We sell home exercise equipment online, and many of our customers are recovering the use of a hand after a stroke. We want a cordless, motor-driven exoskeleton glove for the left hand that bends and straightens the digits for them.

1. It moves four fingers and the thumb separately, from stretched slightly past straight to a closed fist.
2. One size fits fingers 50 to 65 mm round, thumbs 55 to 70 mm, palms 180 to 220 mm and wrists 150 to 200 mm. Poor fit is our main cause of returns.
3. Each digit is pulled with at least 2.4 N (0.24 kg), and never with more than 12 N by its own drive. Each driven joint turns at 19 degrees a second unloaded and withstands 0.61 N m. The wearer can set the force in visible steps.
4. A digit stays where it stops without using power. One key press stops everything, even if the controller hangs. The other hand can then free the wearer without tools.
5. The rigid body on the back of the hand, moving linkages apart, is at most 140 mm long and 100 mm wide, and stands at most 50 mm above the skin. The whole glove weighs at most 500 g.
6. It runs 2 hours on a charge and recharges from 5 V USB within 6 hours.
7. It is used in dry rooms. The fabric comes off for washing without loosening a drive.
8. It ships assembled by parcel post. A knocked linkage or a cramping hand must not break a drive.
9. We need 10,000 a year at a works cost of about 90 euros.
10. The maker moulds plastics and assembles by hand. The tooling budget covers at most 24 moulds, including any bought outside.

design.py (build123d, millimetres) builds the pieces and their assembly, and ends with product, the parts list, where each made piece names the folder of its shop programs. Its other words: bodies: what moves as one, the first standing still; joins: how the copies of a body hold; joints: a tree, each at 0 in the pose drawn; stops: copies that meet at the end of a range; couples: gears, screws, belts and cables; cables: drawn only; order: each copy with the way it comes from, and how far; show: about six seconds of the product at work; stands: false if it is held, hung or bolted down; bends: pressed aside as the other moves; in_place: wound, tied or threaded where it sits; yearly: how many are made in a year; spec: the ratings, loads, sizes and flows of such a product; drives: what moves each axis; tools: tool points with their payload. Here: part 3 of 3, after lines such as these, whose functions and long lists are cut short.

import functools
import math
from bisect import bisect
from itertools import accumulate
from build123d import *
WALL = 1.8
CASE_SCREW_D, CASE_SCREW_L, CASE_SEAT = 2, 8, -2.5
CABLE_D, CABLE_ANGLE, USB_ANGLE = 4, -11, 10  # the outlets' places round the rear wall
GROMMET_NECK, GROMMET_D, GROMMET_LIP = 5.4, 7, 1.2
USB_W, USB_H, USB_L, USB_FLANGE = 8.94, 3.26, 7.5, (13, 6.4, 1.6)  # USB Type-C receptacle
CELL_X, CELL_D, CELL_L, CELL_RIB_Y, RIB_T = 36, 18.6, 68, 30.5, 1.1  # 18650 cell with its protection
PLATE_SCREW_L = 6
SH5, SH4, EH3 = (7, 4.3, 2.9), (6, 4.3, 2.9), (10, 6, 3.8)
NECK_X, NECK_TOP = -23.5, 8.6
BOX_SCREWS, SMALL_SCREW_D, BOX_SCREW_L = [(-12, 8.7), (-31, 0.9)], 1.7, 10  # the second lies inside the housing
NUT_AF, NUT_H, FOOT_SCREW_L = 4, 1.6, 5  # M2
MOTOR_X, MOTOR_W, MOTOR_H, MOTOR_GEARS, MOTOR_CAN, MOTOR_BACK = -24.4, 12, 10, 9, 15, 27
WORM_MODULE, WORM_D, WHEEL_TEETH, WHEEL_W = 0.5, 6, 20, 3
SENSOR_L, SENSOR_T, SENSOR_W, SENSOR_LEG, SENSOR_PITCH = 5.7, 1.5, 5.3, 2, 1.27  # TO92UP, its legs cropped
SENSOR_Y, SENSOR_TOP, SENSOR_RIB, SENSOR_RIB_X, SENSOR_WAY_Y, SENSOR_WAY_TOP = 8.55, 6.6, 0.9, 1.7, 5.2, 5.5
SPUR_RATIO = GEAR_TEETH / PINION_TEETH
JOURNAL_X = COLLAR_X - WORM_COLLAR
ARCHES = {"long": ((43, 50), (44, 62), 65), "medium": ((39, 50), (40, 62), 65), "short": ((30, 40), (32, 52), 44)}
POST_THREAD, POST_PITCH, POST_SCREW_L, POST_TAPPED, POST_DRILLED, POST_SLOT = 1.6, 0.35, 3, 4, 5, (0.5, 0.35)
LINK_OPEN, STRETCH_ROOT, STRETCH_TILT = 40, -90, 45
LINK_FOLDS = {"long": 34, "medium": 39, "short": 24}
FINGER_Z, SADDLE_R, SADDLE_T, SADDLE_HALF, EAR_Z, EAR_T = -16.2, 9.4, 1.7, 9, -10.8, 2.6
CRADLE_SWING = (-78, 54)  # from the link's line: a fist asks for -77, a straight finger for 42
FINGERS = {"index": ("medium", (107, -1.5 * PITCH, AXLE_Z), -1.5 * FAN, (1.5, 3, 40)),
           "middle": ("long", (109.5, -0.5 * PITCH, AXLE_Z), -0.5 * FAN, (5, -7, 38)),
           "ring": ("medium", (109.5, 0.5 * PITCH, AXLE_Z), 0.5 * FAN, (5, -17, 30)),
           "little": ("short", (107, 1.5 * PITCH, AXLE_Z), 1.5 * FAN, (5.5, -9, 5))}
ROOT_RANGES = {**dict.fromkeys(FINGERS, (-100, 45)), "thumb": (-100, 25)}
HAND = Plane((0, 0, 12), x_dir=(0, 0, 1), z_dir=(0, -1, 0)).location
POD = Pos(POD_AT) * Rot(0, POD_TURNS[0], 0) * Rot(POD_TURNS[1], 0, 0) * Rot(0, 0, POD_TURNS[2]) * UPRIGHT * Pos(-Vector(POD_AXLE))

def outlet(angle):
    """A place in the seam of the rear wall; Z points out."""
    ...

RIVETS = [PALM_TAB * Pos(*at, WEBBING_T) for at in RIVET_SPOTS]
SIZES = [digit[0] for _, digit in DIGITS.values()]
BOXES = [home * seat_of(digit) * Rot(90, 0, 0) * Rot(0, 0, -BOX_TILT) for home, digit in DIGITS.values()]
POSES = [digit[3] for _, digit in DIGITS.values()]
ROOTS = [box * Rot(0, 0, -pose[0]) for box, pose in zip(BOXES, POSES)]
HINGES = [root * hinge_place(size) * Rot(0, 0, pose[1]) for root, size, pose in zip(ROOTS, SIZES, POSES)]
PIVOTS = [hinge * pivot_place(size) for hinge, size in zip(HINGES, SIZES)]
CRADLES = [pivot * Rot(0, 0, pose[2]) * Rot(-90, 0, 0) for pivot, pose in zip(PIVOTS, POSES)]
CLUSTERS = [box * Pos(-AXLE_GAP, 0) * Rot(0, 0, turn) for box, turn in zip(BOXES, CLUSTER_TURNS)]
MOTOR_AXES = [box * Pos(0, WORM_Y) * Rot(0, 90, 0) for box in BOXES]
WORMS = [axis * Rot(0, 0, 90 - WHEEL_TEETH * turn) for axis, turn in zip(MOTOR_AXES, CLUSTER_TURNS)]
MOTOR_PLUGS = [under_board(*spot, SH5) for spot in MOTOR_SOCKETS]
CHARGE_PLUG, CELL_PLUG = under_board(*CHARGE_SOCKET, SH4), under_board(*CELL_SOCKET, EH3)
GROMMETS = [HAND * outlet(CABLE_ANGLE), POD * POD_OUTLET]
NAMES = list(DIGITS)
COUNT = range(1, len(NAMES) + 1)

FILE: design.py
MOTOR, BEARING = "micro metal gear motor N20, 6 V, 200 rpm", "ball bearing MR95ZZ 5 x 9 x 3"
MOTOR_RPM, MOTOR_TORQUE, MOTOR_LIMITED = 200, 0.015, 0.03  # without load; steady, at 0.12 A; at the bridges' limit of 0.22 A
EFFICIENCY = 0.33  # greased worm 0.49, its nose 0.8, spur stage 0.96, axles 0.88
RATIO = WHEEL_TEETH * SPUR_RATIO
RATED, PEAK = [round(torque * RATIO * EFFICIENCY, 2) for torque in (MOTOR_TORQUE, MOTOR_LIMITED)]
CORE_D, CELL_CORE_D = 0.6, 1.3  # 28 and 22 AWG
SHELL, LINKAGE, BLACK = "#4c4a53 plastic", "#3c3b42 plastic", "#1b1b1d plastic"


def spot(place, x=0, y=0, z=0):
    return [round(v, 3) for v in (place * Pos(x, y, z)).position]


def way(place, x=0, y=0, z=0):
    return [round(v, 5) for v in ((place * Pos(x, y, z)).position - place.position).normalized()]


def copies(name, numbers):
    return [f"{name}-{k}" for k in numbers]


def sized(k, piece):
    """Digit k's copy of a piece that comes long, medium and short."""
    return f"{SIZES[k - 1].capitalize()} {piece}-{SIZES[:k].count(SIZES[k - 1])}"


def straps_of(k):
    return copies("Thumb strap", (1, 2)) if NAMES[k - 1] == "thumb" else copies("Digit strap", (2 * k - 1, 2 * k))


def made(folder, material, finish, **more):
    return {"folder": folder, "material": material, "finish": finish, **more}


def bought(name, material, finish, grams, **more):
    return {"bought": name, "material": material, "finish": finish, "grams": grams, **more}


def put(what, place=None, direction=(0, 0, 1), travel=30):
    return {"put": [what] if isinstance(what, str) else what, **({"from": way(place, *direction), "travel": travel} if place else {})}


def path(*legs):
    """(distance, heading) of each leg, from the piece's place outward."""
    return [[round(far * v, 3) for v in heading] for far, heading in legs]


def plug_in(name, place, size):
    """A plug is brought down past the board's edge to its socket, then pushed home."""
    return {"put": [name], "path": path((size[1] + 0.5, way(place, z=1)), (10, way(HAND, z=1)))}


def male_thread(d, pitch, length):
    return [{"male": True, "d": d, "pitch": pitch, "from": [0, 0, 0], "to": [0, 0, -length]}]


def digit_bodies(k, name):
    return {f"{name} arch": [f"Output gear-{k}", f"Tang-{k}", f"Magnet-{k}", sized(k, "arch case"), sized(k, "arch lid"), f"Arch screw-{k}"],
            f"{name} link": [sized(k, "link"), f"Hinge post-{k}", f"Hinge screw-{k}", f"Pivot pin-{k}"],
            f"{name} cradle": [f"Cradle-{k}", f"Cradle pad-{k}", *straps_of(k)],
            f"{name} cluster": [f"Worm wheel-{k}", f"Slip ring-{k}", f"Pinion-{k}"],
            f"{name} worm": [f"Worm-{k}", f"Bearing inner-{k}", f"Motor shaft-{k}"]}


def digit_joins(k):
    # The tang's hexagon carries the torque and the lid's collar keeps it on; retaining compound only takes up its play.
    # The slip ring lets a hand overpower the self-locking worm at 0.93 N m, three times the rated torque
    return [[f"Output gear-{k}", f"Tang-{k}", "glue"], [f"Slip ring-{k}", f"Pinion-{k}", "press"], [f"Slip ring-{k}", f"Worm wheel-{k}", "press"],
            [f"Magnet-{k}", f"Tang-{k}", "glue"], [f"Angle sensor-{k}", f"Gearbox lid-{k}", "glue"],
            [f"Bearing inner-{k}", f"Worm-{k}", "glue"], [sized(k, "arch lid"), sized(k, "arch case"), "glue"],
            [f"Pivot pin-{k}", sized(k, "link"), "press"], [f"Cradle pad-{k}", f"Cradle-{k}", "glue"], *[[f"Axle cap-{n}", f"Axle-{n}", "press"] for n in (2 * k - 1, 2 * k)],
            [f"Motor socket-{k}", "Board-1", "solder"], [f"Motor plug-{k}", f"Motor socket-{k}", "press"], [f"Key switch-{k}", "Board-1", "solder"]]

def digit_joints(k, name):
    """The root closes the finger with a rising angle; the finger itself sets the top hinge and the cradle."""
    box, (root, top, tilt) = BOXES[k - 1], POSES[k - 1]
    clear = {name: -45}  # the digit is lifted out of the fist first
    stretched = {name: STRETCH_ROOT - root, f"{name} cradle": STRETCH_TILT - tilt}
    hinge = lambda joint, on, moves, place, axis, **more: {"name": joint, "type": "hinge", "on": on, "moves": moves, "at": spot(place), "axis": axis, **more}
    return [hinge(name, "frame", f"{name} arch", box, way(box, z=-1), range=[end - root for end in ROOT_RANGES[name]]),
            hinge(f"{name} cluster", "frame", f"{name} cluster", CLUSTERS[k - 1], way(box, z=1)),
            hinge(f"{name} worm", "frame", f"{name} worm", WORMS[k - 1] * Pos(0, 0, JOURNAL_X), way(box, x=1)),
            hinge(f"{name} top", f"{name} arch", f"{name} link", HINGES[k - 1], way(box, z=1), range=[-LINK_FOLDS[SIZES[k - 1]] - top, LINK_OPEN - top], after=stretched, holds_by="hand"),
            hinge(f"{name} cradle", f"{name} link", f"{name} cradle", PIVOTS[k - 1], way(box, z=1), range=[end - tilt for end in CRADLE_SWING], after={**clear, f"{name} top": 10 - top}, holds_by="hand")]


def digit_stops(k, name):
    size, (_, top, tilt) = SIZES[k - 1], POSES[k - 1]
    rest = sized(k, "arch case") if size == "medium" else f"Gearbox case-{k}"
    return [{"joint": f"{name} top", "at": -LINK_FOLDS[size] - top, "between": [f"Cradle-{k}", rest]},
            {"joint": f"{name} top", "at": LINK_OPEN - top, "between": [sized(k, "link"), sized(k, "arch case")]},
            *[{"joint": f"{name} cradle", "at": at - tilt, "between": [f"Cradle-{k}", sized(k, "link")]} for at in CRADLE_SWING]]


def digit_couples(k, name):
    return [{"follows": f"{name} cluster", "drive": name, "ratio": SPUR_RATIO, "between": [f"Pinion-{k}", f"Output gear-{k}"]},
            {"follows": f"{name} worm", "drive": f"{name} cluster", "ratio": -WHEEL_TEETH, "between": [f"Worm-{k}", f"Worm wheel-{k}"]}]


def digit_order(k, name):
    """One digit is built on its side, in the gearbox's case."""
    box, pair, under = BOXES[k - 1], (2 * k - 1, 2 * k), (0, 0, -1)
    return {"group": name, "steps": [
        {"group": f"{name} output", "steps": [put(f"Output gear-{k}"), put(f"Tang-{k}", box, travel=8), put(f"Magnet-{k}", box, travel=6)]},
        {"group": f"{name} lid", "steps": [put(f"Gearbox lid-{k}"), put(f"Angle sensor-{k}", box, under, 8)]},
        {"group": f"{name} cluster", "steps": [put(f"Worm wheel-{k}"), put(f"Slip ring-{k}", box, travel=8), put(f"Pinion-{k}", box, under, 8)]},
        {"group": f"{name} motor", "steps": [put(f"Worm-{k}"), put([f"Bearing inner-{k}", f"Bearing outer-{k}"], box, (-1, 0, 0), 6), put([f"Motor-{k}", f"Motor shaft-{k}"], box, (-1, 0, 0), 14)]},
        {"group": f"{name} arch", "steps": [put(sized(k, "arch case")), put(sized(k, "arch lid"), box, travel=10)]},
        {"group": f"{name} cradle", "steps": [put(f"Cradle-{k}"), put(f"Cradle pad-{k}", CRADLES[k - 1], under, 12), {"put": straps_of(k), "in_place": "threaded"}]},
        # the wheel's throat lets the worm in only from its rim, so the two are meshed first and laid in together
        {"group": f"{name} mesh", "steps": [put(f"@{name} motor"), put(f"@{name} cluster", box, (0, 1, 0), 8)]},
        put(f"Gearbox case-{k}"), put(copies("Axle", pair), box, under, 20), put(f"@{name} output", box, travel=16),
        put(f"@{name} mesh", box, travel=16), put(f"Foot nut-{k}", box, travel=8), put(f"@{name} lid", box, travel=12), put(copies("Gearbox screw", pair), box, travel=14),
        put(copies("Axle cap", pair), box, travel=8), put(f"@{name} arch", ROOTS[k - 1], (1, 0, 0), 16), put(f"Arch screw-{k}", box, travel=10),
        put(sized(k, "link"), HINGES[k - 1], (1, 0, 0), 20), put(f"Hinge post-{k}", box, under, 15), put(f"Hinge screw-{k}", box, travel=8),
        put(f"@{name} cradle", PIVOTS[k - 1], (0, -1, 0), 12), put(f"Pivot pin-{k}", box, travel=10)]}


def lead(d, finish, *points):
    return {"d": d, "finish": finish, "through": [["frame", spot(place, *at), way(place, *heading)] for place, at, heading in points]}


def cores(colours, *points, d=CORE_D):
    """The cores of one lead, side by side; each point also gives the step from core to core."""
    middle = (len(colours) - 1) / 2
    return [lead(d, f"{colour} plastic", *[(place, tuple(Vector(at) + Vector(step) * (k - middle)), heading) for place, at, heading, step in points]) for k, colour in enumerate(colours)]


def plug_end(place, pitch=1, shift=0):
    return place, (shift, 0, 1.6), (0, 0, 1), (pitch, 0, 0)


def motor_end(k):
    return MOTOR_AXES[k - 1], (0, 0.9, MOTOR_X - MOTOR_BACK + 1), (0, -1, 0), (-8, 0, 0)


def sensor_run(k):
    """Through the slot in the gearbox's lid, and bonded along the lid, clear of the worm wheel, to the sensor's legs."""
    points = [(NECK_X - 0.5, SENSOR_WAY_Y), (NECK_X + 4, SENSOR_WAY_Y), (BOX_SCREWS[0][0], SENSOR_WAY_Y)]
    legs = (-SENSOR_L / 2 - SENSOR_LEG, SENSOR_Y, SENSOR_TOP - SENSOR_W / 2)
    return [*[(BOXES[k - 1], (x, y, SENSOR_WAY_TOP - 2 * CORE_D), (1, 0, 0), (0, 0, CORE_D)) for x, y in points], (BOXES[k - 1], legs, (1, 0.3, 0), (0, 0, 1.5 * SENSOR_PITCH))]


def finger_leads(k):
    """Motor and sensor share a plug; the motor's pair turns beside it and runs back under the board."""
    plug = MOTOR_PLUGS[k - 1]
    return [*cores(MOTOR_CORES, plug_end(plug, shift=1.5), *[(plug, *point) for point in MOTOR_RUN], motor_end(k)), *cores(SENSOR_CORES[::-1], plug_end(plug, -1, -1), *sensor_run(k))]


def side_run(side):
    """From a socket at the board's side (1 or -1) down behind the cell, toward the rear wall."""
    return [(HAND, (x, side * y, z), (u, side * v, w), (side * dx, dy, side * dz)) for (x, y, z), (u, v, w), (dx, dy, dz) in SIDE_RUN]


def hand_pose(angles, names):
    """Moves that bring the digits named to the angles of root, top hinge and cradle."""
    return {joint: to - POSES[NAMES.index(name)][k] for name in names for k, (joint, to) in enumerate(zip((name, f"{name} top", f"{name} cradle"), angles))}


WORLD, OUT, IN = Location(), (0, 0, 1), (0, 0, -1)
JACKET = (0, 0, -WALL - 2.5)  # where the thumb cable's jacket ends, inside each grommet
SENSOR_CORES, MOTOR_CORES = ("blue", "green", "yellow"), ("black", "red")
CHARGE_CORES, CELL_CORES = ("black", "green", "white", "red"), ("red", "black", "yellow")
CABLE_LOOP = [((-15.5, -11.5, 6), (0.25, -0.95, -0.15)), ((-4, -20.5, 5.4), (0.9, -0.4, -0.15)), ((33.5, -28.3, 2), (1, 0.2, 0)), ((53, -5, 2.2), (0, 1, 0)),
              ((47.5, 15, 3.3), (-0.2, 1, 0.15))]  # place and heading
# Place, heading and step from core to core
MOTOR_RUN = [((1.5, 0, 4.5), (0, 0, 1), (1, 0, 0)), ((4, -0.5, 7), (1, -0.2, 0), (0, 0, -1)), ((6.5, -1.2, 4.5), (0, -0.1, -1), (-1, 0, 0)), ((5.5, -2.4, -2), (-0.2, -0.1, -1), (-1, 0, 0)),
             ((1, -4, -10.5), (-0.3, -0.2, -1), (-5, 0, 0))]
SIDE_RUN = [((24.5, 31.5, 8.5), (-0.3, 0, -1), (-0.8, 0, 0)), ((22.5, 27, 3), (-0.2, -1, -0.3), (-0.6, 0, 0.3)), ((16, 18.5, 1), (-0.7, -0.7, -0.1), (0, 0, 0.7))]
STRAIGHT, LITTLE_STRAIGHT, THUMB_OPEN, FIST = (-60, -4, 41), (-60, 25, 12), (-60, 5, 25), (20, 15, -70)

product = {
    "name": "Hand rehabilitation exoskeleton glove",
    "yearly": 10000,
    "stands": False,
    "pieces": {
        "Base": made("base", "ABS", SHELL), "Cover": made("cover", "ABS", SHELL),
        "Pod base": made("pod_base", "ABS", SHELL), "Pod cover": made("pod_cover", "ABS", SHELL),
        "Keypad": made("keypad", "silicone", "#46444c plastic"), "Light guide": made("light_guide", "PC", "clear"),
        "Board": made("board", "FR4", BLACK),
        "Gearbox case": made("gearbox_case", "PA6-GF30", LINKAGE), "Gearbox lid": made("gearbox_lid", "PA6-GF30", LINKAGE),
        "Axle": made("axle", "bolt steel 23MnB4", "nickel"), "Axle cap": made("axle_cap", "cold-heading steel C10C", "nickel"),
        "Hinge post": made("hinge_post", "cold-heading steel C10C", "blackened steel"), "Pivot pin": made("pivot_pin", "stainless steel 304", "stainless steel"),
        "Worm": made("worm", "free-cutting steel 11SMnPb30", "steel"), "Worm wheel": made("worm_wheel", "phosphor bronze", "bronze"),
        "Pinion": made("pinion", "stainless steel 420", "steel"), "Output gear": made("output_gear", "sintered steel", "steel"),
        "Tang": made("tang", "alloy steel 42CrMo4", "zinc steel"),
        **{f"{size.capitalize()} {piece}": made(f"{size} {piece}".replace(" ", "_"), "PA6-GF30", LINKAGE) for size in ARCHES for piece in ("arch case", "arch lid", "link")},
        "Cradle": made("cradle", "PA6", "#2c2b30 plastic"), "Cradle pad": made("cradle_pad", "foam", BLACK),
        "Digit strap": made("digit_strap", "silicone", BLACK), "Thumb strap": made("thumb_strap", "silicone", BLACK),
        # The brace is neoprene faced with loop pile; straps, tabs and band have pile outside, and tabs and band hooks inside their free ends
        "Brace": made("brace", "foam", "black fabric"), "Palm strap": made("palm_strap", "fabric", "black fabric"), "Wrist strap": made("wrist_strap", "fabric", "black fabric"),
        "Wrist tab": made("wrist_tab", "fabric", "black fabric"), "Palm tab": made("palm_tab", "fabric", "black fabric"), "Thumb band": made("thumb_band", "fabric", "black fabric"),
        "Rivet lining": made("rivet_lining", "foam", "black fabric"),
        "Back plate": made("back_plate", "PP", BLACK), "Thumb plate": made("thumb_plate", "PP", BLACK),
        "Motor": bought(MOTOR, "steel", "zinc steel", 8.5), "Motor shaft": bought(MOTOR, "steel", "steel", 1.5),
        "Bearing inner": bought(BEARING, "steel", "steel", 0.2), "Bearing outer": bought(BEARING, "steel", "steel", 0.4),
        "Magnet": bought("ring magnet 12 x 8 x 3, magnetised across, neodymium", "neodymium magnet", "nickel", 1.41),
        "Angle sensor": bought("two-axis Hall angle sensor HAL 3736, TO92UP, 5 V 8 mA, PWM output, 360 deg, 20 to 100 mT", "epoxy", BLACK, 0.2),
        "Slip ring": bought("tolerance ring 5 x 6, spring steel, slipping at 0.3 N m", "spring steel", "steel", 0.1),
        "Cell pad": bought("self-adhesive foam tape 10 x 1.5", "foam", BLACK, 0.1),
        "Cell": bought("lithium-ion cell 18650, 3.6 V 3500 mAh, with 4 A protection board, thermistor and lead", "steel", "blue plastic", 50),
        "USB socket": bought("USB Type-C panel socket 5 V 1 A with lead", "stainless steel", "stainless steel", 1.2),
        "Grommet": bought("strain relief moulded on a 4 mm cable", "rubber", "black rubber", 0.1),
        "Key switch": bought("tact switch 5.2 x 5.2 x 1.5 SMD, 12 V 50 mA", "stainless steel", "stainless steel", 0.1),
        "Motor socket": bought("JST SH socket, 5 pins, 1 A", "PA6", "white plastic", 0.15), "Motor plug": bought("JST SHR-05V plug, 1 A", "PA6", "white plastic", 0.1),
        "Charge socket": bought("JST SH socket, 4 pins, 1 A", "PA6", "white plastic", 0.1), "Charge plug": bought("JST SHR-04V plug, 1 A", "PA6", "white plastic", 0.1),
        "Cell socket": bought("JST EH socket, 3 pins, 3 A", "PA6", "white plastic", 0.3), "Cell plug": bought("JST EHR-3 plug, 3 A", "PA6", "white plastic", 0.2),
        "Board screw": {"bought": "TAPPING 2x6"}, "Case screw": {"bought": "TAPPING 2x8", "finish": "blackened steel"},
        "Front screw": {"bought": "TAPPING 2x18", "finish": "blackened steel"}, "Pod screw": {"bought": "TAPPING 2x12", "finish": "blackened steel"},
        "Plate screw": bought("washer-head thread-forming screw 2 x 6, head 6 x 1.4", "steel", "blackened steel", 0.25, threads=male_thread(CASE_SCREW_D, -0.9, PLATE_SCREW_L)),
        "Gearbox screw": {"bought": "TAPPING 1.7x10", "finish": "blackened steel"}, "Arch screw": {"bought": "TAPPING 1.7x7", "finish": "blackened steel"},
        "Foot screw": bought("washer-head screw M2 x 5, head 6 x 1.4, with locking patch", "steel", "blackened steel", 0.25, threads=male_thread(CASE_SCREW_D, 0.4, FOOT_SCREW_L)),
        "Foot nut": {"bought": "ISO4032 M2"},  # it lies in a hexagon between the gearbox's halves
        "Hinge screw": bought("wafer-head screw M1.6 x 3, head 3.8 x 0.6, with locking patch", "steel", "blackened steel", 0.1, threads=male_thread(POST_THREAD, POST_PITCH, POST_SCREW_L)),
        "Rivet": bought("tubular rivet 3 x 0.5 x 6, DIN 7340, plated brass, grips 4.2", "brass", "nickel", 0.2, set=True), "Washer": {"bought": "ISO7089 M3", "finish": "stainless steel"},
    },
    "bodies": {"frame": [], **{body: members for k, name in zip(COUNT, NAMES) for body, members in digit_bodies(k, name).items()}},
    "joins": [*[join for k in COUNT for join in digit_joins(k)],
              *[join for kind in ("Charge", "Cell") for join in ([f"{kind} socket-1", "Board-1", "solder"], [f"{kind} plug-1", f"{kind} socket-1", "press"])],
              *[[piece, "Brace-1", "sew"] for piece in ("Back plate-1", "Thumb plate-1", "Palm strap-1", "Thumb band-1", "Rivet lining-1", "Wrist strap-1", "Wrist tab-1")],
              ["Cell pad-1", "Base-1", "glue"], *[[f"Rivet-{k}", f"Washer-{k}", "stake"] for k in (1, 2, 3)]],
    "joints": [joint for k, name in zip(COUNT, NAMES) for joint in digit_joints(k, name)],
    "stops": [stop for k, name in zip(COUNT, NAMES) for stop in digit_stops(k, name)],
    # Worn, the brace's neoprene flap follows the fingers round the knuckles; on an empty glove the arches fold it down
    "bends": [["Brace-1", sized(k, half)] for k in COUNT[:-1] for half in ("arch case", "arch lid")],
    "couples": [couple for k, name in zip(COUNT, NAMES) for couple in digit_couples(k, name)],
    "drives": [{"joint": name, "by": [f"Motor-{k}", f"Motor shaft-{k}"], "rated": RATED, "peak": PEAK, "speed": round(6 * MOTOR_RPM / RATIO)}
               for k, name in zip(COUNT, NAMES)],
    "tools": [{"on": f"Cradle-{k}", "at": spot(CRADLES[k - 1], z=FINGER_Z), "payload_kg": 0.24} for k in COUNT],
    # Rails: USB 5 V, 0.9 A, to the charger (0.8 A, full in 5 h) and, past the cell, to the controller; cell 3.6 V, 2.6 A at most, through its protection and a 3 A fuse;
    # behind a 4 A switch the 6 V boost, 1.1 A, to the three dual bridges; 3.3 V, 0.3 A, to the controller with its radio and the lamps;
    # 5 V, 40 mA, from a charge pump to the angle sensors, whose pulse widths the controller times.
    # The controller reads the charger's two status pins, shows them on the green dots, and moves no finger while USB is plugged in.
    # Meanwhile it keeps radio and force lamps off, and takes 0.1 A at most.
    # Each motor (0.4 A stalled, limited to 0.22 A by its shunt) has one bridge, and one five-core lead for the motor and for its arch's angle sensor;
    # the thumb's runs through the round cable. The sensors are absolute, so neither a slip of the ring nor standby loses a finger's angle.
    # The controller reads the shunts, and keeps each digit's torque under 10 N times its shortest lever: 0.37 N m on the short arches.
    # A cramping finger can pull harder against a standing arch, until the ring slips at 25 N at most.
    # The five keys are on the board. The power key is the stop: it clears a latch that opens the motor rail's switch and puts the bridges to sleep,
    # without the controller; a reset of the controller does the same at once, and a watchdog within 0.3 s if it hangs. Every bridge input is pulled low.
    "cables": [
        *[core for k in COUNT[:-1] for core in finger_leads(k)],
        *cores(SENSOR_CORES + MOTOR_CORES, plug_end(MOTOR_PLUGS[-1]), *side_run(1), (GROMMETS[0], JACKET, OUT, (0, CORE_D, 0))),
        lead(CABLE_D, "#3a393f rubber", (GROMMETS[0], JACKET, OUT), (GROMMETS[0], (0, 0, GROMMET_LIP), OUT), *[(WORLD, *point) for point in CABLE_LOOP],
             (GROMMETS[1], (0, 0, GROMMET_LIP), IN), (GROMMETS[1], JACKET, IN)),
        *cores(MOTOR_CORES, (GROMMETS[1], (0, -0.7, JACKET[2]), IN, (-CORE_D, 0, 0)), (POD, (15, 0, 4), (1, 0, 0.8), (0, -1, 0)), (POD, (23, 0, 9), (1, 0, 0), (0, -5, 0)), motor_end(5)),
        *cores(SENSOR_CORES[::-1], (GROMMETS[1], (0, 0.7, JACKET[2]), IN, (-CORE_D, 0, 0)), (POD, (15, 0, 7), (1, 0, 1), (0, -CORE_D, 0)), (POD, (28, -1, 14), (1, 0, 0.1), (0, -1, 0)),
               (POD, (46, -4, 15), (1, -0.05, -0.1), (0, -CORE_D, 0)), *sensor_run(5)),
        *cores(CHARGE_CORES, plug_end(CHARGE_PLUG), *side_run(-1), (HAND, (13, -11, 0.3), (-0.8, 0.6, 0), (0, 0, -0.7)), (HAND * outlet(USB_ANGLE), (0, 0, -USB_L), OUT, (0, -0.7, 0))),
        *cores(CELL_CORES, plug_end(CELL_PLUG, 2.5), (HAND, (48.5, -33.5, 8), (-0.6, -0.6, -0.6), (1, 0, -1.1)), (HAND, (41, -37.7, 3), (-1, 0, -0.2), (0, 0, -1.5)),
               (HAND, (CELL_X, -CELL_L / 2, 2.5), (0, 1, 0), (0, 0, -2)), d=CELL_CORE_D)],
    "order": [
        *[digit_order(k, name) for k, name in zip(COUNT, NAMES)],
        {"group": "pod", "steps": [
            put("Pod base-1"), put("@thumb", POD, travel=80), put("Foot screw-5", POD, IN, 12), put("Grommet-2", POD), put("Pod cover-1", POD),
            put([*copies("Case screw", (5, 6)), *copies("Pod screw", (1, 2))], POD, IN)]},
        {"group": "board", "steps": [put("Board-1"), put(copies("Key switch", COUNT), HAND, travel=8), put([*copies("Motor socket", COUNT), "Charge socket-1", "Cell socket-1"], HAND, IN, 8)]},
        # All that has a lead is fixed in the base and plugged in from the board's edges, the cell last; no lead goes to the cover
        {"group": "housing", "steps": [
            put("Base-1"), *[put(f"@{name}", HAND, travel=90) for name in FINGERS], put(copies("Foot screw", COUNT[:-1]), HAND, IN, 12), put("Cell pad-1", HAND),
            put(["Cell-1", "USB socket-1", "Grommet-1"], HAND), put("@board", HAND), put(copies("Board screw", (1, 2)), HAND, travel=12),
            *[plug_in(f"Motor plug-{k}", MOTOR_PLUGS[k - 1], SH5) for k in COUNT], plug_in("Charge plug-1", CHARGE_PLUG, SH4), plug_in("Cell plug-1", CELL_PLUG, EH3),
            put(["Keypad-1", "Light guide-1"], HAND), put("Cover-1", HAND, travel=35), put([*copies("Case screw", range(1, 5)), *copies("Front screw", (1, 2, 3))], HAND, IN)]},
        put("Brace-1"), put("Back plate-1", HAND), put("Thumb plate-1", POD),
        # The straps are sewn and riveted on while flat, and wound round the hand only when it is worn
        {"put": ["Palm strap-1"], "in_place": "wound"}, {"put": ["Palm tab-1"], "in_place": "wound"},
        put(copies("Washer", (1, 2, 3)), RIVETS[0], IN, 10), put(copies("Rivet", (1, 2, 3)), RIVETS[0], travel=10), put("Rivet lining-1", RIVETS[0], IN, 6),
        # The housing is slid on from the fingers' end, with its links round the flap, and set down on the plate
        {"put": ["@housing"], "path": path((2, way(HAND, z=1)), (160, way(HAND, x=1)))}, put(copies("Plate screw", range(1, 5)), HAND, IN, 12),
        put("@pod", POD, travel=80), put(copies("Plate screw", (5, 6, 7)), POD, IN, 12),
        *[{"put": [piece], "in_place": "wound"} for piece in ("Thumb band-1", "Wrist strap-1", "Wrist tab-1")]],
    # The thumb's and the index finger's ways cross, as they must for a pinch: in a fist the thumb stands beside the fingers
    "show": [{"light": True, "seconds": 0.2},
             {"move": {**hand_pose(STRAIGHT, FINGERS), **hand_pose(LITTLE_STRAIGHT, ["little"]), **hand_pose(THUMB_OPEN, ["thumb"])}, "seconds": 3.5},
             {"move": hand_pose(FIST, FINGERS), "seconds": 4.3}],
    "spec": {"grams": 448,
             "volts": 5, "run_hours": 2, "loads": [{"joint": name, "newton_metres": PEAK} for name in NAMES]},
}
